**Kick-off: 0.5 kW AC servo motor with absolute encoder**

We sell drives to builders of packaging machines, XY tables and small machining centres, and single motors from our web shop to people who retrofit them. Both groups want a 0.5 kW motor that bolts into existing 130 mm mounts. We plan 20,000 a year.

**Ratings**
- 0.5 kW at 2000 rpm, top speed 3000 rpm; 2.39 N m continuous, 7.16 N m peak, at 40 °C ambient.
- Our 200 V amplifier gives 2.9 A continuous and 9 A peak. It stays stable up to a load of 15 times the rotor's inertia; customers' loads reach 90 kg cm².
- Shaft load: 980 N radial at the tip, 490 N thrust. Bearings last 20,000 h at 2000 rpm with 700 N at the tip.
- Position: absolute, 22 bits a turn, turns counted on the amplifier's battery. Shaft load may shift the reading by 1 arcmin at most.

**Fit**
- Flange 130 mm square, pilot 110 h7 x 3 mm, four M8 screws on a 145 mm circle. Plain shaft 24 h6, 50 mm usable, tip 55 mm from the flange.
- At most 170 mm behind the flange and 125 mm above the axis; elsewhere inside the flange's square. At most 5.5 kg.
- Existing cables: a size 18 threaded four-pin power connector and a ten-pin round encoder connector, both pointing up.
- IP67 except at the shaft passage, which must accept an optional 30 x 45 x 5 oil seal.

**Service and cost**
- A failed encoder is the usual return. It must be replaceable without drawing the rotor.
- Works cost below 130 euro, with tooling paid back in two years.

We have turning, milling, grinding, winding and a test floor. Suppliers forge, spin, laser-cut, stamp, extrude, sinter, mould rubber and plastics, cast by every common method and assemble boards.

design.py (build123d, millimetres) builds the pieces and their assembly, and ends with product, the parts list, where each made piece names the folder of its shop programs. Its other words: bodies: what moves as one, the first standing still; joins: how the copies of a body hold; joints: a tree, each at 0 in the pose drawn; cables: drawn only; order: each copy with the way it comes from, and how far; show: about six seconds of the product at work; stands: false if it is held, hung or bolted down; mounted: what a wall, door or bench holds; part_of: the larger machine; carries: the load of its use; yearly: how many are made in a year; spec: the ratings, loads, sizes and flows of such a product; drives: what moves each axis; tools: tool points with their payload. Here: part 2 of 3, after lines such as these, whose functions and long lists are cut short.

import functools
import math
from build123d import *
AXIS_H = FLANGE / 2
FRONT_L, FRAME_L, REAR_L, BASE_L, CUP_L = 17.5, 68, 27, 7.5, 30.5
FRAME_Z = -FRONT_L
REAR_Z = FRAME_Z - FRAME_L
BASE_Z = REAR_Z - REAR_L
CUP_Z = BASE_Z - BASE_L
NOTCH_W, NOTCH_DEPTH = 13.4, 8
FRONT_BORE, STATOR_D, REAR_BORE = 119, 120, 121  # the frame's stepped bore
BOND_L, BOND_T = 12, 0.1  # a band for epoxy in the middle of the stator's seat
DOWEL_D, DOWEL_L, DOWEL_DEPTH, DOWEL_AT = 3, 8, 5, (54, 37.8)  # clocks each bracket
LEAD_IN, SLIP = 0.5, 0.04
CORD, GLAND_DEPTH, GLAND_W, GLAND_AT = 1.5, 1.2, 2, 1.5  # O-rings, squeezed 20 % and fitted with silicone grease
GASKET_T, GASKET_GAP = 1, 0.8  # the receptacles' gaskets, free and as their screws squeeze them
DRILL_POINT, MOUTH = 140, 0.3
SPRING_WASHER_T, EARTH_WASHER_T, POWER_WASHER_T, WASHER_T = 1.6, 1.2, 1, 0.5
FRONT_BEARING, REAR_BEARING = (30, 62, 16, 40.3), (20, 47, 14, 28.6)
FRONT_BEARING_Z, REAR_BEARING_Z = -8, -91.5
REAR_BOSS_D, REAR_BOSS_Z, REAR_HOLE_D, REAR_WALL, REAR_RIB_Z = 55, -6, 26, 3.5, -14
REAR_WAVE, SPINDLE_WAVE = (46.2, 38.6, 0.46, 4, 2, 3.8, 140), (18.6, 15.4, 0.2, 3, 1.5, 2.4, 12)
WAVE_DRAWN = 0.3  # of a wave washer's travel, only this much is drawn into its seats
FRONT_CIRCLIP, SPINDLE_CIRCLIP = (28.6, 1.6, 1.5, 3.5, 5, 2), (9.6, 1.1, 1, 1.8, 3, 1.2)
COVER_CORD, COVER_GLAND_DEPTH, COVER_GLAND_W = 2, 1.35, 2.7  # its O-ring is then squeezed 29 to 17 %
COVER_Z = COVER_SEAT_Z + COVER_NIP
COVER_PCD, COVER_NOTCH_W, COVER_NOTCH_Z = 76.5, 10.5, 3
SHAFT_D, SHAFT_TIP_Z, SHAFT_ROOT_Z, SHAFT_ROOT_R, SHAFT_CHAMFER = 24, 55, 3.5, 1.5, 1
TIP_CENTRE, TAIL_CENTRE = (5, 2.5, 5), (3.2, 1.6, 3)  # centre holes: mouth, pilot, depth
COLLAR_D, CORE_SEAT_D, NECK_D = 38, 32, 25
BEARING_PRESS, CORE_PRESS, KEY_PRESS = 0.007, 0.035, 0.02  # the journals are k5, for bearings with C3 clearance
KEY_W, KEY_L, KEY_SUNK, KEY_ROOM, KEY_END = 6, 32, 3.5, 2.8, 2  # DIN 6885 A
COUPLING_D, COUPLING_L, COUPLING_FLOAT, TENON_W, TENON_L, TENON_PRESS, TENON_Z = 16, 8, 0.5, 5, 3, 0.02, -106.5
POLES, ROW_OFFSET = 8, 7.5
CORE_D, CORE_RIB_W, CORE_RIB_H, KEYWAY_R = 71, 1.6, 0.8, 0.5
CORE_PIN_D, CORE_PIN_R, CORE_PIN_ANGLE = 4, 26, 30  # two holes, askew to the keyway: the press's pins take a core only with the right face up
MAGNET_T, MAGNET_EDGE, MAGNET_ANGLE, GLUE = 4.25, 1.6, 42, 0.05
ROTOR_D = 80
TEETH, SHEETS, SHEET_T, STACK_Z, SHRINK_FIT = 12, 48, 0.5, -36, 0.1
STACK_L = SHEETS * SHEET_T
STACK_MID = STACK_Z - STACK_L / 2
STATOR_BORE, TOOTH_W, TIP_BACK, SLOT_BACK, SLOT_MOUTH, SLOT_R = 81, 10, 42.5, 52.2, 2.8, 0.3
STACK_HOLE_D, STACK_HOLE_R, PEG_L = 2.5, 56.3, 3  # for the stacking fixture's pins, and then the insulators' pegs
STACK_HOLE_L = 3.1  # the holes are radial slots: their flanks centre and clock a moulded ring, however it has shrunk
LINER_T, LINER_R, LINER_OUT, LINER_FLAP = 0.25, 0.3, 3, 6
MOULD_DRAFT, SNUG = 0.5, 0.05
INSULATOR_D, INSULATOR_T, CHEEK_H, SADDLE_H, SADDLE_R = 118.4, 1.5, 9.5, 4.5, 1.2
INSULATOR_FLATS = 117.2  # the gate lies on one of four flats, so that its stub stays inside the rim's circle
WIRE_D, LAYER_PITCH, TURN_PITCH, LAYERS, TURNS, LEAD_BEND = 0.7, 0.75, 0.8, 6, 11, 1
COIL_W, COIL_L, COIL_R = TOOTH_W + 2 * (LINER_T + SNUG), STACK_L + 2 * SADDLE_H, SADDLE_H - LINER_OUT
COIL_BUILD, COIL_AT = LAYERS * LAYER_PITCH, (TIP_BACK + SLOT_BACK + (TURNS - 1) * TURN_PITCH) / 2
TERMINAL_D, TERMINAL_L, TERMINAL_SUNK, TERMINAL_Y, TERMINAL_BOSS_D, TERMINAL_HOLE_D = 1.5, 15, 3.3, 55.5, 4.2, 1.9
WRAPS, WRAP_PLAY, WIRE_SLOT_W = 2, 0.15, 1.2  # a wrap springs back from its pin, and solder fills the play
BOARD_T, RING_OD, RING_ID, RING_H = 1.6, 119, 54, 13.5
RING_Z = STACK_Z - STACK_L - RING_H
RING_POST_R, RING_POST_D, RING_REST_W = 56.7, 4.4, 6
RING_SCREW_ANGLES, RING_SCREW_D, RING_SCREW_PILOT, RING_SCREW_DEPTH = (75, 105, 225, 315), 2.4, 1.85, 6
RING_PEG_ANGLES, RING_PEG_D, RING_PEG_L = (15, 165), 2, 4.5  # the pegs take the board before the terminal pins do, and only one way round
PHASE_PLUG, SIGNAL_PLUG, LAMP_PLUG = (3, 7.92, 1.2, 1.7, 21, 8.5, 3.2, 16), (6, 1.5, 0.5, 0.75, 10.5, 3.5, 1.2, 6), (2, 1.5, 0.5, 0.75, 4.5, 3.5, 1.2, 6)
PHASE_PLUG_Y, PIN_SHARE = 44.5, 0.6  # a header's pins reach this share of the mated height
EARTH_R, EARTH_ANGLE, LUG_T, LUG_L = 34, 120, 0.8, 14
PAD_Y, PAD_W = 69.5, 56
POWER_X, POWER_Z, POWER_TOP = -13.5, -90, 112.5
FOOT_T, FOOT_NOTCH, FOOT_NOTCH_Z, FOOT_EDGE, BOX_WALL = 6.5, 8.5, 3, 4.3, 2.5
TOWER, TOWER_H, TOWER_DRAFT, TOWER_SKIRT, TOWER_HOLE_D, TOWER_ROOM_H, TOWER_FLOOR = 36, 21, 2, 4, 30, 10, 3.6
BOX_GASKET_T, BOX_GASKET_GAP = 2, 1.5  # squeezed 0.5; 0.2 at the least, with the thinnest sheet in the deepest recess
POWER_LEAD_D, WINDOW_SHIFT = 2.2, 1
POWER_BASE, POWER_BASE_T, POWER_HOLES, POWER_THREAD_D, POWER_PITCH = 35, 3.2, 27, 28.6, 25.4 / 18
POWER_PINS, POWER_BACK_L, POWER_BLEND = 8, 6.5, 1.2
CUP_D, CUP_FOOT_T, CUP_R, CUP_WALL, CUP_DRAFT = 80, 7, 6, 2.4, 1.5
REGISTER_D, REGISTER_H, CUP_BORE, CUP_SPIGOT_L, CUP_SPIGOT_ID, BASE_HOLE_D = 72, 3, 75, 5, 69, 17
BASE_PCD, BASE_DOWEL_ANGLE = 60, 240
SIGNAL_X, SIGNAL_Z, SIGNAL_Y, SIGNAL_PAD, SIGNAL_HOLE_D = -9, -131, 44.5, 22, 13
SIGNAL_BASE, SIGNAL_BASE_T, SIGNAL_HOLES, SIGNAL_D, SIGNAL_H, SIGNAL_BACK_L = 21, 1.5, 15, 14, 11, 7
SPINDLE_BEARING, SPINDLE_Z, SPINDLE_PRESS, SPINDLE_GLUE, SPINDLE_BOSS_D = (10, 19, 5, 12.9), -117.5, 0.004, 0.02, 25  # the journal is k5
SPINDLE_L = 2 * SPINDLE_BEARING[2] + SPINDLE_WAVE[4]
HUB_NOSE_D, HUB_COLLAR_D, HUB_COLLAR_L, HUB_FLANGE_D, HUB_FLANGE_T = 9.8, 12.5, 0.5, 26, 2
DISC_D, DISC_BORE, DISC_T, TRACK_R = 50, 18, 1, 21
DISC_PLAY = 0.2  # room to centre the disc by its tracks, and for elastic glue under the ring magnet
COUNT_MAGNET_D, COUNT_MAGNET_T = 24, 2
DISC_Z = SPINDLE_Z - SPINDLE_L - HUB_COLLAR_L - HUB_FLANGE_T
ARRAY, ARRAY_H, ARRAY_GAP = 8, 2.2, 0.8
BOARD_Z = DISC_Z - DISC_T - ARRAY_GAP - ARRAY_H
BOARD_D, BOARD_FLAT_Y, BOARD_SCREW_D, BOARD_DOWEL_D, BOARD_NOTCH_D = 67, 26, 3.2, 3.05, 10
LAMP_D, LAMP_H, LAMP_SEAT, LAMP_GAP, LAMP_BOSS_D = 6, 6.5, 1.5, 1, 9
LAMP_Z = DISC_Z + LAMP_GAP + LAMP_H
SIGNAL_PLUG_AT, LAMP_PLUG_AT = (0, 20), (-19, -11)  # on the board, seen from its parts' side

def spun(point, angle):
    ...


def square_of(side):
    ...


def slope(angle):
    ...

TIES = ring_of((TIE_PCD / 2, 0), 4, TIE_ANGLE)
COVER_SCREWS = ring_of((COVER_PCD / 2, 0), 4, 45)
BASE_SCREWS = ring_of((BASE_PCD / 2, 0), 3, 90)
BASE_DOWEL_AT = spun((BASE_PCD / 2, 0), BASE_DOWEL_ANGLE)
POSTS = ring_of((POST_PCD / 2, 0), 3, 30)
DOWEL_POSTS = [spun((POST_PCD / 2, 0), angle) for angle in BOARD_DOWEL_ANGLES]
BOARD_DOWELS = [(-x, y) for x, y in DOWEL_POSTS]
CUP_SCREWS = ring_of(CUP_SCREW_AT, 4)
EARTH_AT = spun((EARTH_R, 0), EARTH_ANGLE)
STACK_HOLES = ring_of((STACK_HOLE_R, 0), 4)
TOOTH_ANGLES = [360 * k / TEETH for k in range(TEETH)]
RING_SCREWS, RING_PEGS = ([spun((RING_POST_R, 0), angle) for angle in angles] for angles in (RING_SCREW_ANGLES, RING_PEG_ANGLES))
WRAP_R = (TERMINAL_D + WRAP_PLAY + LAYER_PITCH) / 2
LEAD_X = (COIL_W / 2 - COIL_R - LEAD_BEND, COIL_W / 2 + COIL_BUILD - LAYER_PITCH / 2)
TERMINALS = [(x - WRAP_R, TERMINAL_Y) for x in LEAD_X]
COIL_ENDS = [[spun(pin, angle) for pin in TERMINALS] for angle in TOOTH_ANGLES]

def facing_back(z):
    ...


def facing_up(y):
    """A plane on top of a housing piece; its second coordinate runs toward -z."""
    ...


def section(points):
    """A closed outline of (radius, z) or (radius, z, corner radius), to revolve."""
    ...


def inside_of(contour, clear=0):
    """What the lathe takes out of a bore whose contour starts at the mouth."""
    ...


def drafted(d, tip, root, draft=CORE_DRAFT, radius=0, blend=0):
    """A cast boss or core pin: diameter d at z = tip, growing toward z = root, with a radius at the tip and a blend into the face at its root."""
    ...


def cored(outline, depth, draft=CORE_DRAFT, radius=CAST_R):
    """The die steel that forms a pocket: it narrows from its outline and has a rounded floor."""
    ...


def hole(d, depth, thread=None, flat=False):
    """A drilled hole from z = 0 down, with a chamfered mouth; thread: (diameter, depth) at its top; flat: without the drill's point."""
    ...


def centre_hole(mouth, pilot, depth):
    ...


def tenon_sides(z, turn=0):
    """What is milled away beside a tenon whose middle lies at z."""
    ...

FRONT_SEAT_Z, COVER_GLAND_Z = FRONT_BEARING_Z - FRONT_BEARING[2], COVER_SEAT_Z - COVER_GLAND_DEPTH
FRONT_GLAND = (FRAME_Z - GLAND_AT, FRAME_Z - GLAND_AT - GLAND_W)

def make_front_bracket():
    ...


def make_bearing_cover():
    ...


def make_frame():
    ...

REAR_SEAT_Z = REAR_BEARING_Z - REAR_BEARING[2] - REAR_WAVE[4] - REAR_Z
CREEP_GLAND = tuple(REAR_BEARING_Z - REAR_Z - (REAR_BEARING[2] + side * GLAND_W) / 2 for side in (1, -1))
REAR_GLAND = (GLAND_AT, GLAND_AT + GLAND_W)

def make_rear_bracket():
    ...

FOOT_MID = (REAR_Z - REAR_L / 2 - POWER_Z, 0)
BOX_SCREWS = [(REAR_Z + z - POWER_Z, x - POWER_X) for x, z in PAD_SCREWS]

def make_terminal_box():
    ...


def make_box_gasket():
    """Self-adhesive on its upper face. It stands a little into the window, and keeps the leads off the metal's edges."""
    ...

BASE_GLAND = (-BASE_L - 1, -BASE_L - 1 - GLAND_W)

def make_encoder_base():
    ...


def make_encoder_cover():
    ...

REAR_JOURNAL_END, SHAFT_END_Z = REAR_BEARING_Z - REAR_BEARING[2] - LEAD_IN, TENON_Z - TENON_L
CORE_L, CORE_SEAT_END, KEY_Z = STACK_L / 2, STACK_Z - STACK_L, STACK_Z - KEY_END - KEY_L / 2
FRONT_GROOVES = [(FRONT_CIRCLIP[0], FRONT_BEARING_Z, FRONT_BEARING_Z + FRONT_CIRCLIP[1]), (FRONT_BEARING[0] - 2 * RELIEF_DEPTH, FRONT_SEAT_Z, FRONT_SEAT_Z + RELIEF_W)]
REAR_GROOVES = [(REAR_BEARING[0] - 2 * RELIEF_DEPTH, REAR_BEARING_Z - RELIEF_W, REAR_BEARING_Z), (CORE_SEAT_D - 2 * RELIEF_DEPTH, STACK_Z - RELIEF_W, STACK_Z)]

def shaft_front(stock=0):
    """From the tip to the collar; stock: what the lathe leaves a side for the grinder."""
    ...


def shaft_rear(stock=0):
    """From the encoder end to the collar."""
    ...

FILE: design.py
def make_shaft():
    with BuildPart() as shaft:
        revolve(section([(0, SHAFT_TIP_Z), *shaft_front(), *shaft_rear()[-2::-1], (0, SHAFT_END_Z)]), Axis.Z)
        with Locations((0, 0, SHAFT_TIP_Z)):
            add(centre_hole(*TIP_CENTRE), mode=Mode.SUBTRACT)
        with Locations(Location((0, 0, SHAFT_END_Z), (180, 0, 0))):
            add(centre_hole(*TAIL_CENTRE), mode=Mode.SUBTRACT)
        for d, start, end in FRONT_GROOVES + REAR_GROOVES:
            revolve(section([(d / 2, start), (COLLAR_D, start), (COLLAR_D, end), (d / 2, end)]), Axis.Z, mode=Mode.SUBTRACT)
        with BuildSketch(facing_up(CORE_SEAT_D / 2 - KEY_SUNK)):
            with Locations((0, -KEY_Z)):
                SlotOverall(KEY_L, KEY_W - KEY_PRESS, rotation=90)
        extrude(amount=KEY_W, mode=Mode.SUBTRACT)
        add(tenon_sides(TENON_Z - TENON_L / 2), mode=Mode.SUBTRACT)
    return shaft.part


def core_profile(bore=CORE_SEAT_D):
    """Ribs place the magnets half the rows' offset from the keyway, so that a core turned over gives the second row."""
    with BuildSketch() as profile:
        Circle(CORE_D / 2)
        with PolarLocations(CORE_D / 2, POLES, start_angle=ROW_OFFSET / 2 + 180 / POLES):
            RectangleRounded(2 * CORE_RIB_H, CORE_RIB_W, 0.3)
        Circle(bore / 2, mode=Mode.SUBTRACT)
        RectangleRounded(KEY_W + SNUG, CORE_SEAT_D / 2 + KEY_ROOM, KEYWAY_R, align=(Align.CENTER, Align.MIN), mode=Mode.SUBTRACT)
        with PolarLocations(CORE_PIN_R, 2, CORE_PIN_ANGLE):
            Circle(CORE_PIN_D / 2, mode=Mode.SUBTRACT)
    return profile.sketch


CORE_BORE = [(CORE_SEAT_D / 2 + LEAD_IN, CORE_L / 2), (CORE_SEAT_D / 2, CORE_L / 2 - LEAD_IN), (CORE_SEAT_D / 2, LEAD_IN - CORE_L / 2), (CORE_SEAT_D / 2 + LEAD_IN, -CORE_L / 2)]


def make_rotor_core():
    with BuildPart() as core:
        extrude(core_profile(), amount=CORE_L / 2, both=True)
        revolve(inside_of(CORE_BORE), Axis.Z, mode=Mode.SUBTRACT)
    return core.part


def make_magnet():
    seat = CORE_D / 2 + GLUE
    inner, outer = spun((seat, 0), MAGNET_ANGLE / 2), spun((seat + MAGNET_EDGE, 0), MAGNET_ANGLE / 2)
    with BuildPart() as magnet:
        with BuildSketch():
            with BuildLine():
                back = ThreePointArc(inner, (seat, 0), (inner[0], -inner[1]))
                crown = ThreePointArc(outer, (seat + MAGNET_T, 0), (outer[0], -outer[1]))
                Line(back @ 0, crown @ 0)
                Line(back @ 1, crown @ 1)
            make_face()
        extrude(amount=CORE_L / 2 - GLUE, both=True)
    return magnet.part


def make_ring(outside, inside, length):
    with BuildPart() as ring:
        with BuildSketch():
            Circle(outside / 2)
            Circle(inside / 2, mode=Mode.SUBTRACT)
        extrude(amount=length)
    return ring.part


def make_magnet_band():
    return make_ring(ROTOR_D, CORE_D + 2 * (GLUE + MAGNET_T), STACK_L)


def make_key():
    with BuildPart() as key:
        with BuildSketch():
            SlotOverall(KEY_L, KEY_W, rotation=90)
        extrude(amount=KEY_W)
        chamfer(key.edges().filter_by(Plane.XY), MOUTH)
    return key.part


# The hub's z = 0 is the front bearing's front face. Its steel grows by 10.3 ppm/K, glass by 8.5 and ferrite by 10.
COUPLING_Z = TENON_Z - COUPLING_FLOAT - COUPLING_L / 2
HUB_TENON_Z = COUPLING_Z - COUPLING_L / 2 - COUPLING_FLOAT - SPINDLE_Z
HUB_JOURNAL_D, HUB_PILOT_D, HUB_FLANGE_Z, HUB_DISC_Z = SPINDLE_BEARING[0] + SPINDLE_PRESS, DISC_BORE - DISC_PLAY, -SPINDLE_L - HUB_COLLAR_L, DISC_Z - SPINDLE_Z
HUB_TIP_Z, HUB_END_Z = HUB_TENON_Z + TENON_L, HUB_DISC_Z - DISC_T - COUNT_MAGNET_T
HUB_BACK = [(HUB_PILOT_D / 2 - MOUTH, HUB_END_Z), (HUB_PILOT_D / 2, HUB_END_Z + MOUTH), (HUB_PILOT_D / 2, HUB_DISC_Z), (HUB_FLANGE_D / 2, HUB_DISC_Z)]
HUB_GROOVES = [(SPINDLE_CIRCLIP[0], 0, SPINDLE_CIRCLIP[1]), (SPINDLE_CIRCLIP[0], -SPINDLE_L, SPINDLE_CIRCLIP[1] - SPINDLE_L)]


def hub_front(stock=0):
    """From the tenon to the flange; stock: what the lathe leaves a side for the grinder."""
    nose, journal = HUB_NOSE_D / 2, HUB_JOURNAL_D / 2 + stock
    return [(nose - LEAD_IN, HUB_TIP_Z), (nose, HUB_TIP_Z - LEAD_IN), (nose, HUB_TENON_Z + LEAD_IN), (journal, HUB_TENON_Z), (journal, -SPINDLE_L), (HUB_COLLAR_D / 2, -SPINDLE_L),
            (HUB_COLLAR_D / 2, HUB_FLANGE_Z), (HUB_FLANGE_D / 2 - MOUTH, HUB_FLANGE_Z), (HUB_FLANGE_D / 2, HUB_FLANGE_Z - MOUTH)]


def make_encoder_hub():
    with BuildPart() as hub:
        revolve(section([(0, HUB_TIP_Z), *hub_front(), *HUB_BACK[::-1], (0, HUB_END_Z)]), Axis.Z)
        for d, start, end in HUB_GROOVES:
            revolve(section([(d / 2, start), (HUB_COLLAR_D, start), (HUB_COLLAR_D, end), (d / 2, end)]), Axis.Z, mode=Mode.SUBTRACT)
        add(tenon_sides(HUB_TENON_Z + TENON_L / 2, 90), mode=Mode.SUBTRACT)
    return hub.part


def make_coupling_disc():
    """Two crossed slots, each with a lead-in."""
    half, mouth = (TENON_W - TENON_PRESS) / 2, COUPLING_L / 2
    with BuildPart() as disc:
        Cylinder(COUPLING_D / 2, COUPLING_L)
        for plane in (Plane.YZ, Plane.XZ.rotated((180, 0, 0))):
            with BuildSketch(plane):
                side = [(half, mouth - TENON_L), (half, mouth - LEAD_IN), (half + LEAD_IN, mouth)]
                Polygon(*side, *[(-x, z) for x, z in side[::-1]], align=None)
            extrude(amount=COUPLING_D, both=True, mode=Mode.SUBTRACT)
    return disc.part


def make_code_disc():
    return make_ring(DISC_D, DISC_BORE, DISC_T)


def make_count_magnet():
    return make_ring(COUNT_MAGNET_D, DISC_BORE, COUNT_MAGNET_T)


# ---------------------------------------------------------------- stator
SLOT_ANGLE = 180 / TEETH


def lip(y):
    """The edge of the slot's mouth, beside the tooth on +y."""
    return (y * slope(SLOT_ANGLE) - SLOT_MOUTH / 2 / math.cos(math.radians(SLOT_ANGLE)), y)


def across_slot(side):
    """Points along the tooth on +y that end at the slot's back, carried on to the slot's middle and mirrored on to the next tooth clockwise."""
    back = side[-1][1]
    return [*side, (back * slope(SLOT_ANGLE), back), *(spun((-x, y), -2 * SLOT_ANGLE) for x, y in side[::-1])]


def slot_outline():
    """Open into the bore."""
    return across_slot([spun((-SLOT_MOUTH / 2, STATOR_BORE / 2 - 2), -SLOT_ANGLE), lip(TIP_BACK), (TOOTH_W / 2, TIP_BACK), (TOOTH_W / 2, SLOT_BACK)])


def make_lamination():
    with BuildPart() as sheet:
        with BuildSketch():
            Circle((STATOR_D + SHRINK_FIT) / 2)
            Circle(STATOR_BORE / 2, mode=Mode.SUBTRACT)
            with PolarLocations(0, TEETH):
                Polygon(slot_outline()[::-1], align=None, mode=Mode.SUBTRACT)
            with PolarLocations(STACK_HOLE_R, len(STACK_HOLES)):
                SlotOverall(STACK_HOLE_L, STACK_HOLE_D, mode=Mode.SUBTRACT)
        extrude(amount=SHEET_T)
    return sheet.part


def liner_path():
    """The middle of the film, from flap to flap."""
    flap, flank = COIL_W / 2 + COIL_BUILD + SNUG + LINER_T / 2, (TOOTH_W + LINER_T) / 2
    tip, back = TIP_BACK + LINER_T / 2, SLOT_BACK - LINER_T / 2
    return across_slot([(flap, tip + LINER_FLAP), (flap, tip), (flank, tip), (flank, back)])


def make_slot_liner():
    """Its flaps hang out through the slot's mouth during winding, and are then folded in on their creases."""
    with BuildPart() as liner:
        with BuildSketch():
            with BuildLine():
                FilletPolyline(liner_path(), radius=LINER_R + LINER_T / 2)
            trace(line_width=LINER_T)
        extrude(amount=STACK_L / 2 + LINER_OUT, both=True)
    return liner.part


CHEEK_Y, WALL_Y = TIP_BACK - SNUG, SLOT_BACK + SNUG


def saddle_pockets():
    """The steel that hollows the saddles from the stack's side."""
    with BuildSketch() as pockets:
        with PolarLocations((CHEEK_Y + WALL_Y) / 2, TEETH):
            RectangleRounded(WALL_Y - CHEEK_Y - 1, TOOTH_W - 2 * INSULATOR_T, 0.8)
    return cored(pockets.sketch, SADDLE_H - INSULATOR_T, MOULD_DRAFT, radius=0.5)


@functools.cache
def make_insulator():
    """One ring for all teeth, on four pegs: a saddle for each coil's end, between a cheek and the outer wall. z = 0 lies on the stack's end face."""
    with BuildPart() as tooth:
        with BuildSketch(Plane.XZ.offset(-(CHEEK_Y + WALL_Y) / 2)) as saddle:
            Trapezoid(TOOTH_W - 2 * SNUG, SADDLE_H, 90 - MOULD_DRAFT, align=(Align.CENTER, Align.MIN))
            fillet(saddle.vertices().group_by(Axis.Y)[-1], SADDLE_R)
        extrude(amount=(WALL_Y - CHEEK_Y + INSULATOR_T) / 2, both=True)
        with BuildSketch():
            side = [lip(CHEEK_Y - INSULATOR_T), lip(CHEEK_Y)]
            Polygon(*side, *[(-x, y) for x, y in side[::-1]], align=None)
        extrude(amount=CHEEK_H, taper=MOULD_DRAFT)
    with BuildPart() as insulator:
        with BuildSketch():
            Circle(INSULATOR_D / 2)
            Rectangle(INSULATOR_FLATS, INSULATOR_FLATS, mode=Mode.INTERSECT)
        extrude(amount=INSULATOR_T)
        with BuildSketch():
            RegularPolygon(WALL_Y + INSULATOR_T, TEETH, major_radius=False, rotation=SLOT_ANGLE)
        extrude(amount=CHEEK_H, taper=MOULD_DRAFT)
        with BuildSketch(facing_back(CHEEK_H)):
            RegularPolygon(WALL_Y + CHEEK_H * slope(MOULD_DRAFT), TEETH, major_radius=False, rotation=SLOT_ANGLE)
        extrude(amount=CHEEK_H + 1, taper=MOULD_DRAFT, mode=Mode.SUBTRACT)
        with PolarLocations(0, TEETH):
            add(tooth.part)
        add(saddle_pockets(), mode=Mode.SUBTRACT)
        with Locations(STACK_HOLES):
            add(drafted(STACK_HOLE_D - 3 * SNUG, -PEG_L, 0, MOULD_DRAFT, radius=0.5))
    return insulator.part

def make_terminal_insulator():
    """The rear ring, which also bears the coils' terminal pins and the connection board."""
    pins = [pin for coil in COIL_ENDS for pin in coil]
    with BuildPart() as insulator:
        add(make_insulator())
        with Locations(pins):
            add(drafted(TERMINAL_BOSS_D, SADDLE_H, INSULATOR_T, MOULD_DRAFT))
        with BuildSketch(facing_back(CHEEK_H), mode=Mode.PRIVATE) as slots:
            with PolarLocations(0, TEETH):
                with Locations([(x, -WALL_Y - INSULATOR_T / 2) for x in LEAD_X]):
                    Rectangle(WIRE_SLOT_W, 2 * INSULATOR_T)
        add(cored(slots.sketch, CHEEK_H - SADDLE_H, MOULD_DRAFT, radius=0), mode=Mode.SUBTRACT)
        with Locations([(*pin, SADDLE_H) for pin in pins]):
            add(hole(TERMINAL_D - SNUG, TERMINAL_SUNK, flat=True), mode=Mode.SUBTRACT)
        # six posts for the board, and a rest under its header
        with Locations(RING_SCREWS + RING_PEGS):
            add(drafted(RING_POST_D, RING_H, INSULATOR_T, MOULD_DRAFT))
        with Locations(RING_PEGS):
            add(drafted(RING_PEG_D, RING_H + RING_PEG_L, RING_H, MOULD_DRAFT, radius=0.9))
        with Locations([(*p, RING_H) for p in RING_SCREWS]):
            add(hole(RING_SCREW_PILOT, RING_SCREW_DEPTH, flat=True), mode=Mode.SUBTRACT)
        with BuildSketch(Plane.XY.offset(CHEEK_H)):
            with Locations((0, CHEEK_Y - INSULATOR_T / 2)):
                Rectangle(RING_REST_W, INSULATOR_T - 2 * CHEEK_H * slope(MOULD_DRAFT))
        extrude(amount=RING_H - CHEEK_H, taper=MOULD_DRAFT)
    return insulator.part


LEAD_Y, WRAP_Z = (COIL_L + LAYER_PITCH) / 2, COIL_AT - TERMINAL_Y


def make_coil():
    """The winding, with its two ends wrapped round their pins; z = 0 is the first turn, and z points toward the bore."""
    # the turns are drawn as one block, and each wrap as a ring
    with BuildPart() as coil:
        with BuildSketch(Plane.XY.offset(-WIRE_D / 3)):
            RectangleRounded(COIL_W + 2 * COIL_BUILD, COIL_L + 2 * COIL_BUILD, COIL_R + COIL_BUILD)
            RectangleRounded(COIL_W, COIL_L, COIL_R, mode=Mode.SUBTRACT)
        extrude(amount=(TURNS - 1) * TURN_PITCH + 2 * WIRE_D / 3)
        with BuildSketch():
            with Locations([(x, LEAD_Y) for x in LEAD_X]):
                Circle(WIRE_D / 2)
        extrude(amount=WRAP_Z)
        with BuildSketch(Plane.XZ.offset(-LEAD_Y)):
            with Locations([(x, WRAP_Z) for x, _ in TERMINALS]):
                Circle(WRAP_R + LAYER_PITCH / 2)
                Circle(WRAP_R - LAYER_PITCH / 2, mode=Mode.SUBTRACT)
        extrude(amount=-WRAPS * LAYER_PITCH)
    return coil.part


def pins_of(plug, at=(0, 0)):
    count, pitch = plug[:2]
    return [(at[0] + (k - (count - 1) / 2) * pitch, at[1]) for k in range(count)]


def connection_board_outline():
    with BuildSketch() as outline:
        Circle(RING_OD / 2)
        Circle(RING_ID / 2, mode=Mode.SUBTRACT)
    return outline.sketch


def make_connection_board():
    with BuildPart() as board:
        extrude(connection_board_outline(), amount=BOARD_T)
        with Locations([end for coil in COIL_ENDS for end in coil]):
            Hole(TERMINAL_HOLE_D / 2)
        with Locations(RING_SCREWS + RING_PEGS):
            Hole(RING_SCREW_D / 2)
        with Locations(pins_of(PHASE_PLUG, (0, PHASE_PLUG_Y))):
            Hole(PHASE_PLUG[3] / 2)
    return board.part


def encoder_board_outline():
    """Flat where the signal lead comes in; notched for the lamp's lead, and for the base's screws, which go in once the encoder is aligned."""
    with BuildSketch() as outline:
        Circle(BOARD_D / 2)
        with Locations((0, BOARD_FLAT_Y)):
            Rectangle(BOARD_D, BOARD_D, align=(Align.CENTER, Align.MIN), mode=Mode.SUBTRACT)
        with Locations((-BOARD_D / 2, 0)):
            Circle(BOARD_NOTCH_D / 2, mode=Mode.SUBTRACT)
        with PolarLocations((BASE_PCD + BOARD_NOTCH_D) / 2, 2, 210, 120, endpoint=True):
            SlotCenterToCenter(BOARD_NOTCH_D, BOARD_NOTCH_D - 1, mode=Mode.SUBTRACT)
    return outline.sketch


def make_encoder_board():
    with BuildPart() as board:
        extrude(encoder_board_outline(), amount=BOARD_T)
        with Locations(POSTS):
            Hole(BOARD_SCREW_D / 2)
        with Locations(BOARD_DOWELS):
            Hole(BOARD_DOWEL_D / 2)
        with Locations(pins_of(SIGNAL_PLUG, SIGNAL_PLUG_AT) + pins_of(LAMP_PLUG, LAMP_PLUG_AT)):
            Hole(SIGNAL_PLUG[3] / 2)
    return board.part


# ---------------------------------------------------------------- bought parts
def make_socket_screw(size, length):
    """ISO 4762."""
    head, key = {3: (5.5, 2.5), 4: (7, 3), 5: (8.5, 4)}[size]
    with BuildPart() as screw:
        tip = 0.12 * size
        revolve(section([(0, -length), (size / 2 - tip, -length), (size / 2, tip - length), (size / 2, 0), (head / 2, 0), (head / 2, 0.9 * size), (head / 2 - 0.08 * size, size), (0, size)]), Axis.Z)
        with BuildSketch(Plane.XY.offset(size)):
            RegularPolygon(key / 2, 6, major_radius=False)
        extrude(amount=-0.55 * size, mode=Mode.SUBTRACT)
    return screw.part


def make_pan_screw(size, length):
    """ISO 7045."""
    head, height = {2.5: (5, 2.1), 3: (5.6, 2.4), 4: (8, 3.1)}[size]
    with BuildPart() as screw:
        tip = 0.12 * size
        revolve(section([(0, -length), (size / 2 - tip, -length), (size / 2, tip - length), (size / 2, 0), (head / 2, 0), (head / 2, height, height / 2), (0, height)]), Axis.Z)
        with BuildSketch(Plane.XY.offset(height)):
            Rectangle(size, size / 5)
            Rectangle(size / 5, size)
        extrude(amount=-0.55 * height, mode=Mode.SUBTRACT)
    return screw.part


def make_tapping_screw():
    """2.2 x 6.5, with a pan head."""
    with BuildPart() as screw:
        revolve(section([(0, -6.5), (0.2, -6.5), (1.1, -4.75), (1.1, 0), (2.1, 0), (2.1, 1.8, 0.9), (0, 1.8)]), Axis.Z)
        with BuildSketch(Plane.XY.offset(1.8)):
            Rectangle(2.2, 0.5)
            Rectangle(0.5, 2.2)
        extrude(amount=-1, mode=Mode.SUBTRACT)
    return screw.part


def make_spring_washer(outside, inside, thickness):
    """DIN 7980, pressed flat."""
    with BuildPart() as washer:
        add(make_ring(outside, inside, thickness))
        Box(outside, 0.4, 2 * thickness, align=(Align.MIN, Align.CENTER, Align.CENTER), mode=Mode.SUBTRACT)
    return washer.part


def make_washer():
    """ISO 7089 for M3."""
    return make_ring(7, 3.2, WASHER_T)


def make_dowel(d=DOWEL_D, length=DOWEL_L):
    """ISO 2338; also a terminal pin."""
    with BuildPart() as dowel:
        Cylinder(d / 2, length, align=(Align.CENTER, Align.CENTER, Align.MIN))
        chamfer(dowel.edges().filter_by(GeomType.CIRCLE), d / 10)
    return dowel.part


def make_o_ring(bore, cord=CORD):
    with BuildPart() as ring:
        Torus((bore + cord) / 2, cord / 2)
    return ring.part


def ball_track(bore, outside, width, play=0):
    """The ring that a deep-groove bearing's balls sweep."""
    with BuildPart() as track:
        with Locations((0, 0, width / 2)):
            Torus((bore + outside) / 4, 0.15 * (outside - bore) + play)
    return track.part


def ring_edge(bore):
    return 1 if bore > 15 else 0.3


def make_inner_ring(bore, outside, width, shoulder):
    with BuildPart() as ring:
        revolve(section([(bore / 2, 0, ring_edge(bore)), (shoulder / 2, 0), (shoulder / 2, width), (bore / 2, width, ring_edge(bore))]), Axis.Z)
        add(ball_track(bore, outside, width, 0.02), mode=Mode.SUBTRACT)
    return ring.part


def make_outer_ring(bore, outside, width, shoulder):
    """With the balls, cage and both seals."""
    lip, rim = shoulder / 2 + 0.05, outside / 2 - (shoulder - bore) / 2 + 0.5
    with BuildPart() as ring:
        revolve(section([(lip, 0.3), (rim, 0.3), (rim, 0), (outside / 2, 0, ring_edge(bore)), (outside / 2, width, ring_edge(bore)), (rim, width), (rim, width - 0.3), (lip, width - 0.3)]), Axis.Z)
        add(ball_track(bore, outside, width))
    return ring.part


def make_circlip(groove, _, thickness, width, lug, eye):
    with BuildPart() as clip:
        with BuildSketch():
            with Locations((0, -width / 4)):
                Circle(groove / 2 + 3 * width / 4)
            with Locations((0, groove / 2 + lug)):
                RectangleRounded(2.2 * lug, 1.2 * lug, 0.4 * lug, align=(Align.CENTER, Align.MAX))
            Circle(groove / 2, mode=Mode.SUBTRACT)
            Rectangle(0.4 * lug, groove, align=(Align.CENTER, Align.MIN), mode=Mode.SUBTRACT)
            with Locations([(side * 0.64 * lug, (groove + lug) / 2) for side in (1, -1)]):
                Circle(eye / 2, mode=Mode.SUBTRACT)
        extrude(amount=thickness)
    return clip.part


def make_wave_washer(outside, inside, strip, waves, fitted, *_):
    """Presses on a bearing's outer ring."""
    rise = (fitted + WAVE_DRAWN - strip) / 2
    rims = [Edge.make_spline([(*spun((d / 2, 0), a), rise * math.cos(math.radians(waves * a)) - strip / 2) for a in range(0, 360, 9)], periodic=True) for d in (inside, outside)]
    with BuildPart() as washer:
        add(Solid.extrude(Face.make_surface_from_curves(*rims), (0, 0, strip)))
    return washer.part


def make_power_receptacle():
    """z = 0 is the underside of its base."""
    top, r = POWER_TOP - PAD_Y - TOWER_H - GASKET_GAP, POWER_THREAD_D / 2
    thread = [p for k in range(10) for p in ((r - 0.7, POWER_BASE_T + 1.5 + k * POWER_PITCH), (r, POWER_BASE_T + 1.5 + (k + 0.5) * POWER_PITCH))]
    with BuildPart() as receptacle:
        with BuildSketch():
            RectangleRounded(POWER_BASE, POWER_BASE, 3)
            with Locations(square_of(POWER_HOLES)):
                Circle(1.6, mode=Mode.SUBTRACT)
        extrude(amount=POWER_BASE_T)
        revolve(section([(0, -3), (r - 1, -3), (r - 1, 1), (r + 1, 1), (r + 1, POWER_BASE_T), (r - 0.7, POWER_BASE_T, POWER_BLEND), *thread, (r - 1, top - 2), (r - 1, top, 0.4), (r - 2.4, top), (r - 2.4, 5), (0, 5)]), Axis.Z)
        with Locations((r - 2.9, 0, 5)):
            Box(2, 1.6, top - 6, align=(Align.CENTER, Align.CENTER, Align.MIN))  # the key
        with Locations(square_of(POWER_PINS)):
            add(drafted(2.4, top - 6, 0, 0, radius=1))
            Cylinder(1.7, POWER_BACK_L, align=(Align.CENTER, Align.CENTER, Align.MAX))  # solder cups
    return receptacle.part


def make_signal_receptacle():
    r = SIGNAL_D / 2
    with BuildPart() as receptacle:
        with BuildSketch():
            RectangleRounded(SIGNAL_BASE, SIGNAL_BASE, 2.5)
            with Locations(square_of(SIGNAL_HOLES)):
                Circle(1.35, mode=Mode.SUBTRACT)
        extrude(amount=SIGNAL_BASE_T)
        revolve(section([(0, -SIGNAL_BACK_L), (5.5, -SIGNAL_BACK_L), (5.5, 1), (r, 1), (r, 5), (r - 0.7, 5), (r - 0.7, 6.5), (r, 6.5), (r, SIGNAL_H, 0.5), (r - 1.2, SIGNAL_H), (r - 1.2, 3), (0, 3)]), Axis.Z)
        with Locations((r - 1.4, 0, 3)):
            Box(1, 1.2, SIGNAL_H - 4, align=(Align.CENTER, Align.CENTER, Align.MIN))  # the key
        with Locations([(2.2 * (k - (count - 1) / 2), y, 3) for y, count in ((2.2, 3), (0, 4), (-2.2, 3)) for k in range(count)]):
            Cylinder(0.4, 5, align=(Align.CENTER, Align.CENTER, Align.MIN))
    return receptacle.part


def make_flange_gasket(side, holes, screw, opening):
    with BuildPart() as gasket:
        with BuildSketch():
            RectangleRounded(side, side, 3)
            Circle(opening / 2, mode=Mode.SUBTRACT)
            with Locations(square_of(holes)):
                Circle(screw / 2 + 0.1, mode=Mode.SUBTRACT)
        extrude(amount=GASKET_T)
    return gasket.part


def make_header(plug):
    """A shrouded header with a keyway; z = 0 lies on the board."""
    _, _, pin, _, width, depth, floor, height = plug
    with BuildPart() as header:
        Box(width, depth, 0.7 * height, align=(Align.CENTER, Align.CENTER, Align.MIN))
        with BuildSketch(Plane.XY.offset(floor)):
            Rectangle(width - 1.2, depth - 1.2)
            Rectangle(width / 4, depth, align=(Align.CENTER, Align.MAX))
        extrude(amount=height, mode=Mode.SUBTRACT)
        with BuildSketch(Plane.XY.offset(-BOARD_T - 1.2)):
            with Locations(pins_of(plug)):
                Circle(pin / 2)
        extrude(amount=BOARD_T + 1.2 + PIN_SHARE * height)
    return header.part


def make_plug(plug):
    """The keyed housing with its crimped sockets, as mated."""
    _, _, pin, _, width, depth, floor, height = plug
    with BuildPart() as housing:
        with BuildSketch(Plane.XY.offset(floor)):
            Rectangle(width - 1.2, depth - 1.2)
            Rectangle(width / 4 - 0.2, depth / 2, align=(Align.CENTER, Align.MAX))
        extrude(amount=height - floor)
        with Locations((0, 0, height)):
            Box(width, depth, 1, align=(Align.CENTER, Align.CENTER, Align.MAX))  # finger grip
        with Locations(pins_of(plug)):
            Cylinder(pin / 2, 2 * height, mode=Mode.SUBTRACT)
        with Locations([(*p, PIN_SHARE * height) for p in pins_of(plug)]):
            Cylinder(pin, height, align=(Align.CENTER, Align.CENTER, Align.MIN), mode=Mode.SUBTRACT)  # the leads' cavities
    return housing.part


def make_earth_lug():
    with BuildPart() as lug:
        with BuildSketch():
            Circle(4)
            Rectangle(3.6, LUG_L - 4, align=(Align.CENTER, Align.MIN))
            Circle(2.15, mode=Mode.SUBTRACT)
        extrude(amount=LUG_T)
        with BuildSketch(Plane.XZ.offset(-LUG_L)):
            with Locations((0, 1.9)):
                Circle(1.9)
        extrude(amount=6)
    return lug.part


def make_lamp():
    with BuildPart() as lamp:
        revolve(section([(0, 0), ((LAMP_D - SNUG) / 2, 0), ((LAMP_D - SNUG) / 2, LAMP_H - 1.5), (2.2, LAMP_H - 1.5), (2.2, LAMP_H, 1.4), (0, LAMP_H)]), Axis.Z)
    return lamp.part


def make_photo_array():
    """The chip's package, with the fixed grating on its window."""
    with BuildPart() as array:
        Box(ARRAY, ARRAY, ARRAY_H - 0.7, align=(Align.CENTER, Align.CENTER, Align.MIN))
        Box(ARRAY - 2, ARRAY - 3, ARRAY_H, align=(Align.CENTER, Align.CENTER, Align.MIN))
    return array.part


# ---------------------------------------------------------------- places
MOTOR = Plane((0, 0, AXIS_H), x_dir=(0, 1, 0), z_dir=(1, 0, 0)).location


def ahead(z, xy=(0, 0), turn=0):
    """On the motor's axis, or beside it, facing the output end."""
    return MOTOR * Location((*xy, z), (0, 0, turn))


def astern(z, xy=(0, 0), turn=0):
    """The same, turned over about the upright."""
    return ahead(z, xy, turn) * Rot(0, 180, 0)


def above(x, y, z, xy=(0, 0)):
    """Standing upright on the motor."""
    return Location((z + xy[0], x + xy[1], AXIS_H + y))


def spot(x, y, z):
    return [z, x, AXIS_H + y]


BOX_AT = (POWER_X, PAD_Y, POWER_Z)
POWER_Y = PAD_Y + TOWER_H + GASKET_GAP
ROW_Z = (STACK_Z - CORE_L / 2, STACK_Z - STACK_L + CORE_L / 2)
POLE_ANGLES = [360 * k / POLES for k in range(POLES)]
PARTS_Z, LUG_Z = BOARD_Z - BOARD_T, REAR_Z + REAR_BOSS_Z
SPINDLE_BEARINGS_Z = (SPINDLE_Z, SPINDLE_Z - SPINDLE_L + SPINDLE_BEARING[2])

if __name__ == "__main__":
    lamination, liner, coil, magnet, core = make_lamination(), make_slot_liner(), make_coil(), make_magnet(), make_rotor_core()
    terminal, ring_screw, power_washer = make_dowel(TERMINAL_D, TERMINAL_L), make_tapping_screw(), make_spring_washer(5.6, 3.1, POWER_WASHER_T)
    spindle_inner, spindle_outer = make_inner_ring(*SPINDLE_BEARING), make_outer_ring(*SPINDLE_BEARING)
    dowel, spring_washer, washer, encoder_o_ring = make_dowel(), make_spring_washer(8.8, 5.1, SPRING_WASHER_T), make_washer(), make_o_ring(REGISTER_D)
    front_screw, rear_screw, m4_screw, power_screw = make_socket_screw(5, 20), make_socket_screw(5, 40), make_socket_screw(4, 12), make_socket_screw(3, 10)
    cover_screw, m3_screw, cup_screw, signal_screw = make_socket_screw(4, 10), make_pan_screw(3, 8), make_pan_screw(3, 14), make_pan_screw(2.5, 6)
    assembly = Compound(children=[
        ahead(FRAME_Z) * make_frame(),  # Frame-1
        ahead(0) * make_front_bracket(),  # Front bracket-1
        ahead(COVER_Z) * make_bearing_cover(),  # Bearing cover-1
        ahead(REAR_Z) * make_rear_bracket(),  # Rear bracket-1
        above(*BOX_AT) * make_terminal_box(),  # Terminal box-1
        ahead(BASE_Z) * make_encoder_base(),  # Encoder base-1
        ahead(CUP_Z) * make_encoder_cover(),  # Encoder cover-1
        *[ahead(STACK_Z - (k + 1) * SHEET_T) * lamination for k in range(SHEETS)],  # Lamination
        *[ahead(STACK_MID, turn=a) * liner for a in TOOTH_ANGLES],  # Slot liner
        ahead(STACK_Z) * make_insulator(),  # Insulator-1
        astern(STACK_Z - STACK_L) * make_terminal_insulator(),  # Terminal insulator-1
        *[astern(STACK_Z - STACK_L - SADDLE_H + TERMINAL_SUNK, turn=a) * Pos(*p) * terminal for a in TOOTH_ANGLES for p in TERMINALS],  # Terminal pin
        *[astern(STACK_MID, spun((0, COIL_AT), a), a) * Rot(90, 0, 0) * coil for a in TOOTH_ANGLES],  # Coil
        astern(RING_Z) * make_connection_board(),  # Connection board-1
        *[astern(RING_Z - BOARD_T) * Pos(*p) * ring_screw for p in RING_SCREWS],  # Ring screw
        astern(RING_Z - BOARD_T, (0, PHASE_PLUG_Y)) * make_header(PHASE_PLUG),  # Phase header-1
        astern(RING_Z - BOARD_T, (0, PHASE_PLUG_Y)) * make_plug(PHASE_PLUG),  # Phase plug-1
        ahead(0) * make_shaft(),  # Shaft-1
        ahead(KEY_Z, (0, CORE_SEAT_D / 2 - KEY_SUNK)) * Rot(-90, 0, 0) * make_key(),  # Key-1
        ahead(COUPLING_Z) * make_coupling_disc(),  # Coupling disc-1
        ahead(ROW_Z[0]) * core,  # Rotor core-1
        astern(ROW_Z[1]) * core,  # Rotor core-2
        *[ahead(z, turn=a + side * ROW_OFFSET / 2) * magnet for z, side in zip(ROW_Z, (1, -1)) for a in POLE_ANGLES],  # Magnet
        astern(STACK_Z) * make_magnet_band(),  # Magnet band-1
        astern(FRONT_BEARING_Z) * make_inner_ring(*FRONT_BEARING),  # Front bearing inner-1
        astern(FRONT_BEARING_Z) * make_outer_ring(*FRONT_BEARING),  # Front bearing outer-1
        astern(REAR_BEARING_Z) * make_inner_ring(*REAR_BEARING),  # Rear bearing inner-1
        astern(REAR_BEARING_Z) * make_outer_ring(*REAR_BEARING),  # Rear bearing outer-1
        ahead(FRONT_BEARING_Z) * make_circlip(*FRONT_CIRCLIP),  # Circlip-1
        ahead(REAR_Z + REAR_SEAT_Z + REAR_WAVE[4] / 2) * make_wave_washer(*REAR_WAVE),  # Wave washer-1
        ahead(REAR_Z + sum(CREEP_GLAND) / 2) * make_o_ring(REAR_BEARING[1]),  # Bearing O-ring-1
        ahead((COVER_Z + COVER_GLAND_Z) / 2) * make_o_ring(FRONT_BEARING[1], COVER_CORD),  # Cover O-ring-1
        ahead(sum(FRONT_GLAND) / 2) * make_o_ring(FRONT_BORE - 2 * CORD),  # Front O-ring-1
        ahead(REAR_Z + sum(REAR_GLAND) / 2) * make_o_ring(REAR_BORE - 2 * CORD),  # Rear O-ring-1
        *[ahead(BASE_Z + z) * encoder_o_ring for z in (-GLAND_DEPTH / 2, sum(BASE_GLAND) / 2)],  # Encoder O-ring
        *[ahead(z - DOWEL_L / 2, xy) * dowel for z, xy in ((FRAME_Z, DOWEL_AT), (REAR_Z, DOWEL_AT), (BASE_Z - REGISTER_H, BASE_DOWEL_AT))],  # Dowel
        *[ahead(BOARD_Z - DOWEL_L / 2, p) * dowel for p in DOWEL_POSTS],  # Dowel
        *[ahead(-NOTCH_DEPTH, p) * spring_washer for p in TIES],  # Spring washer
        *[astern(BASE_Z, p) * spring_washer for p in TIES],  # Spring washer
        *[ahead(SPRING_WASHER_T - NOTCH_DEPTH, p) * front_screw for p in TIES],  # Front screw
        *[astern(BASE_Z - SPRING_WASHER_T, p) * rear_screw for p in TIES],  # Rear screw
        *[ahead(COVER_Z + COVER_NOTCH_Z, p) * cover_screw for p in COVER_SCREWS],  # Cover screw
        ahead(LUG_Z, EARTH_AT, EARTH_ANGLE) * make_earth_lug(),  # Earth lug-1
        ahead(LUG_Z + LUG_T, EARTH_AT) * make_spring_washer(7, 4.1, EARTH_WASHER_T),  # Earth washer-1
        ahead(LUG_Z + LUG_T + EARTH_WASHER_T, EARTH_AT) * make_pan_screw(4, 8),  # Earth screw-1
        above(*BOX_AT, FOOT_MID) * Pos(Z=(BOX_GASKET_GAP - BOX_GASKET_T) / 2) * make_box_gasket(),  # Box gasket-1
        *[above(*BOX_AT, p) * Pos(Z=FOOT_NOTCH_Z) * washer for p in BOX_SCREWS],  # Washer
        *[above(*BOX_AT, p) * Pos(Z=FOOT_NOTCH_Z + WASHER_T) * m3_screw for p in BOX_SCREWS],  # Box screw
        above(POWER_X, POWER_Y - (GASKET_GAP + GASKET_T) / 2, POWER_Z) * make_flange_gasket(POWER_BASE, POWER_HOLES, 3, TOWER_HOLE_D),  # Power gasket-1
        above(POWER_X, POWER_Y, POWER_Z) * make_power_receptacle(),  # Power receptacle-1
        *[above(POWER_X, POWER_Y + POWER_BASE_T, POWER_Z, p) * power_washer for p in square_of(POWER_HOLES)],  # Power washer
        *[above(POWER_X, POWER_Y + POWER_BASE_T + POWER_WASHER_T, POWER_Z, p) * power_screw for p in square_of(POWER_HOLES)],  # Power screw
        *[astern(CUP_Z, p) * m4_screw for p in BASE_SCREWS],  # Base screw
        astern(LAMP_Z, (TRACK_R, 0)) * make_lamp(),  # Lamp-1
        ahead(SPINDLE_Z) * make_encoder_hub(),  # Encoder hub-1
        *[astern(z) * spindle_inner for z in SPINDLE_BEARINGS_Z],  # Encoder bearing inner
        *[astern(z) * spindle_outer for z in SPINDLE_BEARINGS_Z],  # Encoder bearing outer
        ahead(SPINDLE_Z - SPINDLE_L / 2) * make_wave_washer(*SPINDLE_WAVE),  # Encoder wave washer-1
        ahead(SPINDLE_Z) * make_circlip(*SPINDLE_CIRCLIP),  # Encoder circlip-1
        astern(DISC_Z) * make_code_disc(),  # Code disc-1
        astern(DISC_Z - DISC_T) * make_count_magnet(),  # Count magnet-1
        astern(BOARD_Z) * make_encoder_board(),  # Encoder board-1
        ahead(BOARD_Z, (TRACK_R, 0)) * make_photo_array(),  # Photo array-1
        astern(PARTS_Z) * Pos(*SIGNAL_PLUG_AT) * make_header(SIGNAL_PLUG),  # Signal header-1
        astern(PARTS_Z) * Pos(*SIGNAL_PLUG_AT) * make_plug(SIGNAL_PLUG),  # Signal plug-1
        astern(PARTS_Z) * Pos(*LAMP_PLUG_AT) * make_header(LAMP_PLUG),  # Lamp header-1
        astern(PARTS_Z) * Pos(*LAMP_PLUG_AT) * make_plug(LAMP_PLUG),  # Lamp plug-1
        *[astern(PARTS_Z, p) * m3_screw for p in POSTS],  # Board screw
        *[astern(CUP_Z - CUP_FOOT_T, p) * washer for p in CUP_SCREWS],  # Washer
        *[astern(CUP_Z - CUP_FOOT_T - WASHER_T, p) * cup_screw for p in CUP_SCREWS],  # Encoder screw
        above(SIGNAL_X, SIGNAL_Y + (GASKET_GAP - GASKET_T) / 2, SIGNAL_Z) * make_flange_gasket(SIGNAL_BASE, SIGNAL_HOLES, 2.5, SIGNAL_HOLE_D),  # Signal gasket-1
        above(SIGNAL_X, SIGNAL_Y + GASKET_GAP, SIGNAL_Z) * make_signal_receptacle(),  # Signal receptacle-1
        *[above(SIGNAL_X, SIGNAL_Y + GASKET_GAP + SIGNAL_BASE_T, SIGNAL_Z, p) * signal_screw for p in square_of(SIGNAL_HOLES)],  # Signal screw
    ])


# ---------------------------------------------------------------- product
def copies(name, count, first=1):
    return [f"{name}-{k}" for k in range(first, first + count)]


def made(folder, material, finish):
    return {"folder": folder, "material": material, "finish": finish}


def unit(name, material, finish, grams, **more):
    return {"bought": name, "material": material, "finish": finish, "grams": grams, **more}


def wave_washer(outside, inside, strip, waves, fitted, free, newtons):
    return f"bearing preload wave washer {outside} x {inside} x {strip}, free height {free}, {newtons} N at {fitted}"


def put(names, way, travel):
    return {"put": [names] if isinstance(names, str) else names, "from": way, "travel": travel}


def in_place(names, how):
    return {"put": [names] if isinstance(names, str) else names, "in_place": how}


def radial(angle):
    return [0, *spun((1, 0), angle)]


def lead(d, finish, *points):
    """A lead on the housing, through (x, y, z) about the motor's axis, each with its direction."""
    return {"d": d, "finish": finish, "through": [["housing", spot(*p), [way[2], way[0], way[1]]] for p, way in points]}


FRONT, BACK, TOP = [1, 0, 0], [-1, 0, 0], [0, 0, 1]
LAMINATIONS, COILS, MAGNETS = copies("Lamination", SHEETS), copies("Coil", TEETH), copies("Magnet", 2 * POLES)
LINERS, TERMINAL_PINS, BOND_SHEETS = copies("Slot liner", TEETH), copies("Terminal pin", 2 * TEETH), round(BOND_L / SHEET_T)
LAND_SHEETS = (SHEETS - BOND_SHEETS) // 2
PLUG_TOP = RING_Z - BOARD_T - PHASE_PLUG[-1]
CUP_Y = POWER_Y - POWER_BACK_L
# Insert 18-10: seen from the mating face, pins A to D follow the key clockwise, and the key points to the flange.
SOLDER_CUPS = {pin: (POWER_X + x, CUP_Y, POWER_Z + z) for pin, (x, z) in zip("DABC", square_of(POWER_PINS))}
WINDOW_Z = REAR_Z - REAR_L / 2
SIGNAL_TOP = PARTS_Z - SIGNAL_PLUG[-1]
PHASE_PIN, SIGNAL_PIN = RING_Z - BOARD_T - PIN_SHARE * PHASE_PLUG[-1], PARTS_Z - PIN_SHARE * SIGNAL_PLUG[-1]
WINDOW_WAYS = {pin: (POWER_X + across, PAD_Y, WINDOW_Z + along + WINDOW_SHIFT) for pin, (across, along) in zip("CDAB", square_of(POWER_PINS))}
UP, DOWN, AFT, FORE = (0, 1, 0), (0, -1, 0), (0, 0, -1), (0, 0, 1)
SLACK_R, PHASE_SLACK_AT, PHASE_SLACK_ANGLE, SIGNAL_SLACK_AT, SIGNAL_BEND = 8.5, 43, 52, (-9, 5), 3.5


def u_turn(centre, angle, radius, z):
    """Half a turn of a lead, anticlockwise, from the given angle on."""
    return [((*(c + v for c, v in zip(centre, spun((radius, 0), a))), z), (*spun((0, 1), a), 0)) for a in range(angle, angle + 181, 45)]


def to_pin(pin):
    """Up through the gasket, and in two equal arcs to one of the power receptacle's pins; the four leads make a quarter twist in the box."""
    start, end = Vector(WINDOW_WAYS[pin]), Vector(SOLDER_CUPS[pin])
    chord = (end - start).normalized()
    return [(WINDOW_WAYS[pin], UP), (tuple((start + end) / 2), tuple(2 * chord.Y * chord - Vector(UP))), (SOLDER_CUPS[pin], UP)]


def phase_lead(colour, at, depth, swing, pin):
    """Out of the plug, round a loop in the rear bracket's pocket, and back to the window; the three lie one behind another."""
    z = PLUG_TOP - depth
    bend = tuple(c + v for c, v in zip(at, spun((depth, 0), -swing)))
    loop = u_turn(spun((PHASE_SLACK_AT, 0), PHASE_SLACK_ANGLE), PHASE_SLACK_ANGLE + 180, SLACK_R, z)
    return lead(POWER_LEAD_D, colour, ((*at, PHASE_PIN), AFT), ((*at, PLUG_TOP), AFT), ((*bend, z), (*spun((1, 0), -swing), 0)), *loop,
                ((WINDOW_WAYS[pin][0] + 14, PHASE_SLACK_AT + SLACK_R, z), (-1, 0, 0)), *to_pin(pin))


def earth_lead():
    z = LUG_Z + 1.9
    loop = u_turn(spun((EARTH_R + SLACK_R, LUG_L), EARTH_ANGLE), EARTH_ANGLE, SLACK_R, z)
    return lead(POWER_LEAD_D, "green plastic", *[(p, tuple(-v for v in way)) for p, way in loop[::-1]], ((WINDOW_WAYS["D"][0], PAD_Y - 13, WINDOW_WAYS["D"][2]), UP), *to_pin("D"))

def signal_lead(colour, x, y):
    """From the receptacle round a loop under the cover's end, and into the plug from below; the six lie side by side."""
    z, side = SIGNAL_TOP - SIGNAL_BEND, 0.7 * x
    return lead(0.9, colour, ((SIGNAL_X - 1.2 * side, SIGNAL_Y + GASKET_GAP - SIGNAL_BACK_L, SIGNAL_Z), DOWN), ((SIGNAL_X - 1.2 * side, y + 11, SIGNAL_Z - 6.5), (0, -0.2, -1)),
                ((SIGNAL_X - 3 - 1.2 * side, y + 2, z), (-0.4, -1, 0)), *u_turn(SIGNAL_SLACK_AT, 180, SLACK_R + side, z),
                ((x, y - SIGNAL_BEND, z), UP), ((x, y, SIGNAL_TOP), FORE), ((x, y, SIGNAL_PIN), FORE))


product = {
    "name": "AC servo motor 0.5 kW, 130 mm flange",
    "yearly": 20000,
    "pieces": {
        "Frame": made("frame", "aluminium 6063-T6", "black paint"),
        # Both brackets are heat-treated to T6 before machining, which their steps leave out
        "Front bracket": made("front_bracket", "aluminium A356", "aluminium"),
        "Bearing cover": made("bearing_cover", "aluminium A380", "#8c8a88 aluminium"),
        "Rear bracket": made("rear_bracket", "aluminium A356", "black paint"),
        "Terminal box": made("terminal_box", "aluminium A380", "black paint"),
        "Encoder base": made("encoder_base", "aluminium A380", "black paint"),
        "Encoder cover": made("encoder_cover", "aluminium A380", "dark grey paint"),
        "Lamination": made("lamination", "electrical steel M400-50A", "steel"),
        "Insulator": made("insulator", "PBT-GF30 V0", "#e8dcc0 plastic"),
        "Terminal insulator": made("terminal_insulator", "PBT-GF30 V0", "#e8dcc0 plastic"),
        "Slot liner": made("slot_liner", "PET", "white plastic"),
        "Coil": made("coil", "copper", "copper"),
        "Connection board": made("connection_board", "FR4", "green"),
        "Shaft": made("shaft", "steel C45", "steel"),
        "Rotor core": made("rotor_core", "sintered steel", "steel"),
        "Encoder hub": made("encoder_hub", "stainless steel 420", "stainless steel"),
        "Encoder board": made("encoder_board", "FR4", "green"),
        "Box gasket": made("box_gasket", "rubber NBR", "black rubber"),
        "Magnet": unit("neodymium arc magnet N42SH, crowned, 27 x 12 x 4.25", "neodymium", "nickel", 8.2),
        "Magnet band": unit("aramid-epoxy banding tape 0.2", "aramid", "#c8b464 plastic", 1.7),
        "Key": unit("parallel key DIN 6885 A 6x6x32", "steel", "steel", 8.7),
        "Front bearing inner": unit("deep-groove ball bearing 6206-2RS C3 30x62x16", "bearing steel 100Cr6", "steel", 65),
        "Front bearing outer": unit("deep-groove ball bearing 6206-2RS C3 30x62x16", "bearing steel 100Cr6", "steel", 135),
        "Rear bearing inner": unit("deep-groove ball bearing 6204-2RS C3 20x47x14", "bearing steel 100Cr6", "steel", 34),
        "Rear bearing outer": unit("deep-groove ball bearing 6204-2RS C3 20x47x14", "bearing steel 100Cr6", "steel", 72),
        "Circlip": unit("circlip DIN 471 30x1.5", "spring steel", "blackened steel", 3.3, flexible=True),
        "Wave washer": unit(wave_washer(*REAR_WAVE), "spring steel", "blackened steel", 1.9, flexible=True),
        "Encoder bearing inner": unit("deep-groove ball bearing 6800ZZ P5 C3 10x19x5", "bearing steel 100Cr6", "steel", 1.8),
        "Encoder bearing outer": unit("deep-groove ball bearing 6800ZZ P5 C3 10x19x5", "bearing steel 100Cr6", "steel", 3.7),
        "Encoder circlip": unit("circlip DIN 471 10x1", "spring steel", "blackened steel", 0.34, flexible=True),
        "Encoder wave washer": unit(wave_washer(*SPINDLE_WAVE), "spring steel", "blackened steel", 0.14, flexible=True),
        "Coupling disc": unit("Oldham coupling disc 16 x 8, backlash-free, for 5 mm tenons", "PPS-GF40", "black plastic", 1.8),
        "Bearing O-ring": {"bought": "ORING 47x1.5", "material": "rubber NBR"},
        "Cover O-ring": {"bought": "ORING 62x2", "material": "rubber NBR"},
        "Front O-ring": {"bought": "ORING 116x1.5", "material": "rubber NBR"},
        "Rear O-ring": {"bought": "ORING 118x1.5", "material": "rubber NBR"},
        "Encoder O-ring": {"bought": "ORING 72x1.5", "material": "rubber NBR"},
        "Dowel": {"bought": "ISO2338 3x8"},
        # The pin's knurl stands 0.1 a side over its shank and bites into the moulded hole; it is drawn plain
        "Terminal pin": unit("coil former terminal pin 1.5 x 15 with a knurled foot, tinned", "brass", "tin", 0.22),
        "Ring screw": {"bought": "TAPPING 2.2x6.5", "finish": "zinc steel"},
        "Power washer": unit("spring washer DIN 7980 M3, captive", "spring steel", "zinc steel", 0.1),
        "Spring washer": unit("spring washer DIN 7980 M5, captive", "spring steel", "zinc steel", 0.5),
        "Washer": {"bought": "ISO7089 M3", "finish": "zinc steel"},
        # Screws without a spring washer come with a thread-locking patch, which their names leave out
        "Front screw": {"bought": "ISO4762 M5x20", "finish": "zinc steel"},
        "Rear screw": {"bought": "ISO4762 M5x40", "finish": "zinc steel"},
        "Cover screw": {"bought": "ISO4762 M4x10", "finish": "zinc steel"},
        "Base screw": {"bought": "ISO4762 M4x12", "finish": "zinc steel"},
        **{name: {"bought": "ISO7045 M3x8", "finish": "zinc steel"} for name in ("Box screw", "Board screw")},
        "Power screw": {"bought": "ISO4762 M3x10", "finish": "zinc steel"},
        "Encoder screw": {"bought": "ISO7045 M3x14", "finish": "zinc steel"},
        "Signal screw": {"bought": "ISO7045 M2.5x6", "finish": "zinc steel"},
        "Earth screw": {"bought": "ISO7045 M4x8", "finish": "zinc steel"},
        "Earth washer": unit("spring washer DIN 7980 M4, captive", "spring steel", "zinc steel", 0.2),
        "Earth lug": unit("crimp ring terminal M4, 1.25 mm2", "copper", "tin", 1),
        "Power receptacle": unit("box receptacle MS3102A18-10P, 4 pins, 500 V 23 A, IP67", "aluminium", "#3c3b36 paint", 32),
        "Power gasket": unit("receptacle gasket, shell size 18", "rubber NBR", "black rubber", 0.7),
        "Signal receptacle": unit("box receptacle CM10-R10P, 10 pins, 3 A, IP67", "zinc", "nickel", 11),
        "Signal gasket": unit("receptacle gasket CM10", "rubber NBR", "black rubber", 0.4),
        "Phase header": unit("shrouded pin header, 3 poles, 7.92 mm, 250 V 10 A", "PA6", "white plastic", 2),
        "Phase plug": unit("keyed crimp plug, 3 poles, 7.92 mm, 250 V 10 A", "PA6", "white plastic", 2.5),
        "Signal header": unit("shrouded pin header, 6 poles, 1.5 mm, 1 A", "PA6", "white plastic", 0.4),
        "Signal plug": unit("keyed crimp plug, 6 poles, 1.5 mm, 1 A", "PA6", "white plastic", 0.4),
        "Lamp header": unit("shrouded pin header, 2 poles, 1.5 mm, 1 A", "PA6", "white plastic", 0.2),
        "Lamp plug": unit("keyed crimp plug, 2 poles, 1.5 mm, 1 A", "PA6", "white plastic", 0.2),
        "Lamp": unit("collimated infrared LED 850 nm, 1.5 V 20 mA", "brass", "brass", 0.5),
        "Photo array": unit("photodiode array chip with grating and 22-bit interpolator, 5 V 25 mA", "epoxy", "black plastic", 0.4),
        "Code disc": unit("glass code disc 50 x 18 x 1, absolute tracks", "glass", "clear", 4.3),
        "Count magnet": unit("ring magnet 24 x 18 x 2, ferrite, two poles", "ferrite", "dark grey plastic", 1.9),
    },
    "bodies": {
        "housing": ["Frame-1"],
        "rotor": ["Shaft-1", "Key-1", *copies("Rotor core", 2), *MAGNETS, "Magnet band-1", "Front bearing inner-1", "Rear bearing inner-1", "Circlip-1",
                  "Coupling disc-1", "Encoder hub-1", *copies("Encoder bearing inner", 2), "Encoder circlip-1", "Code disc-1", "Count magnet-1"],
    },
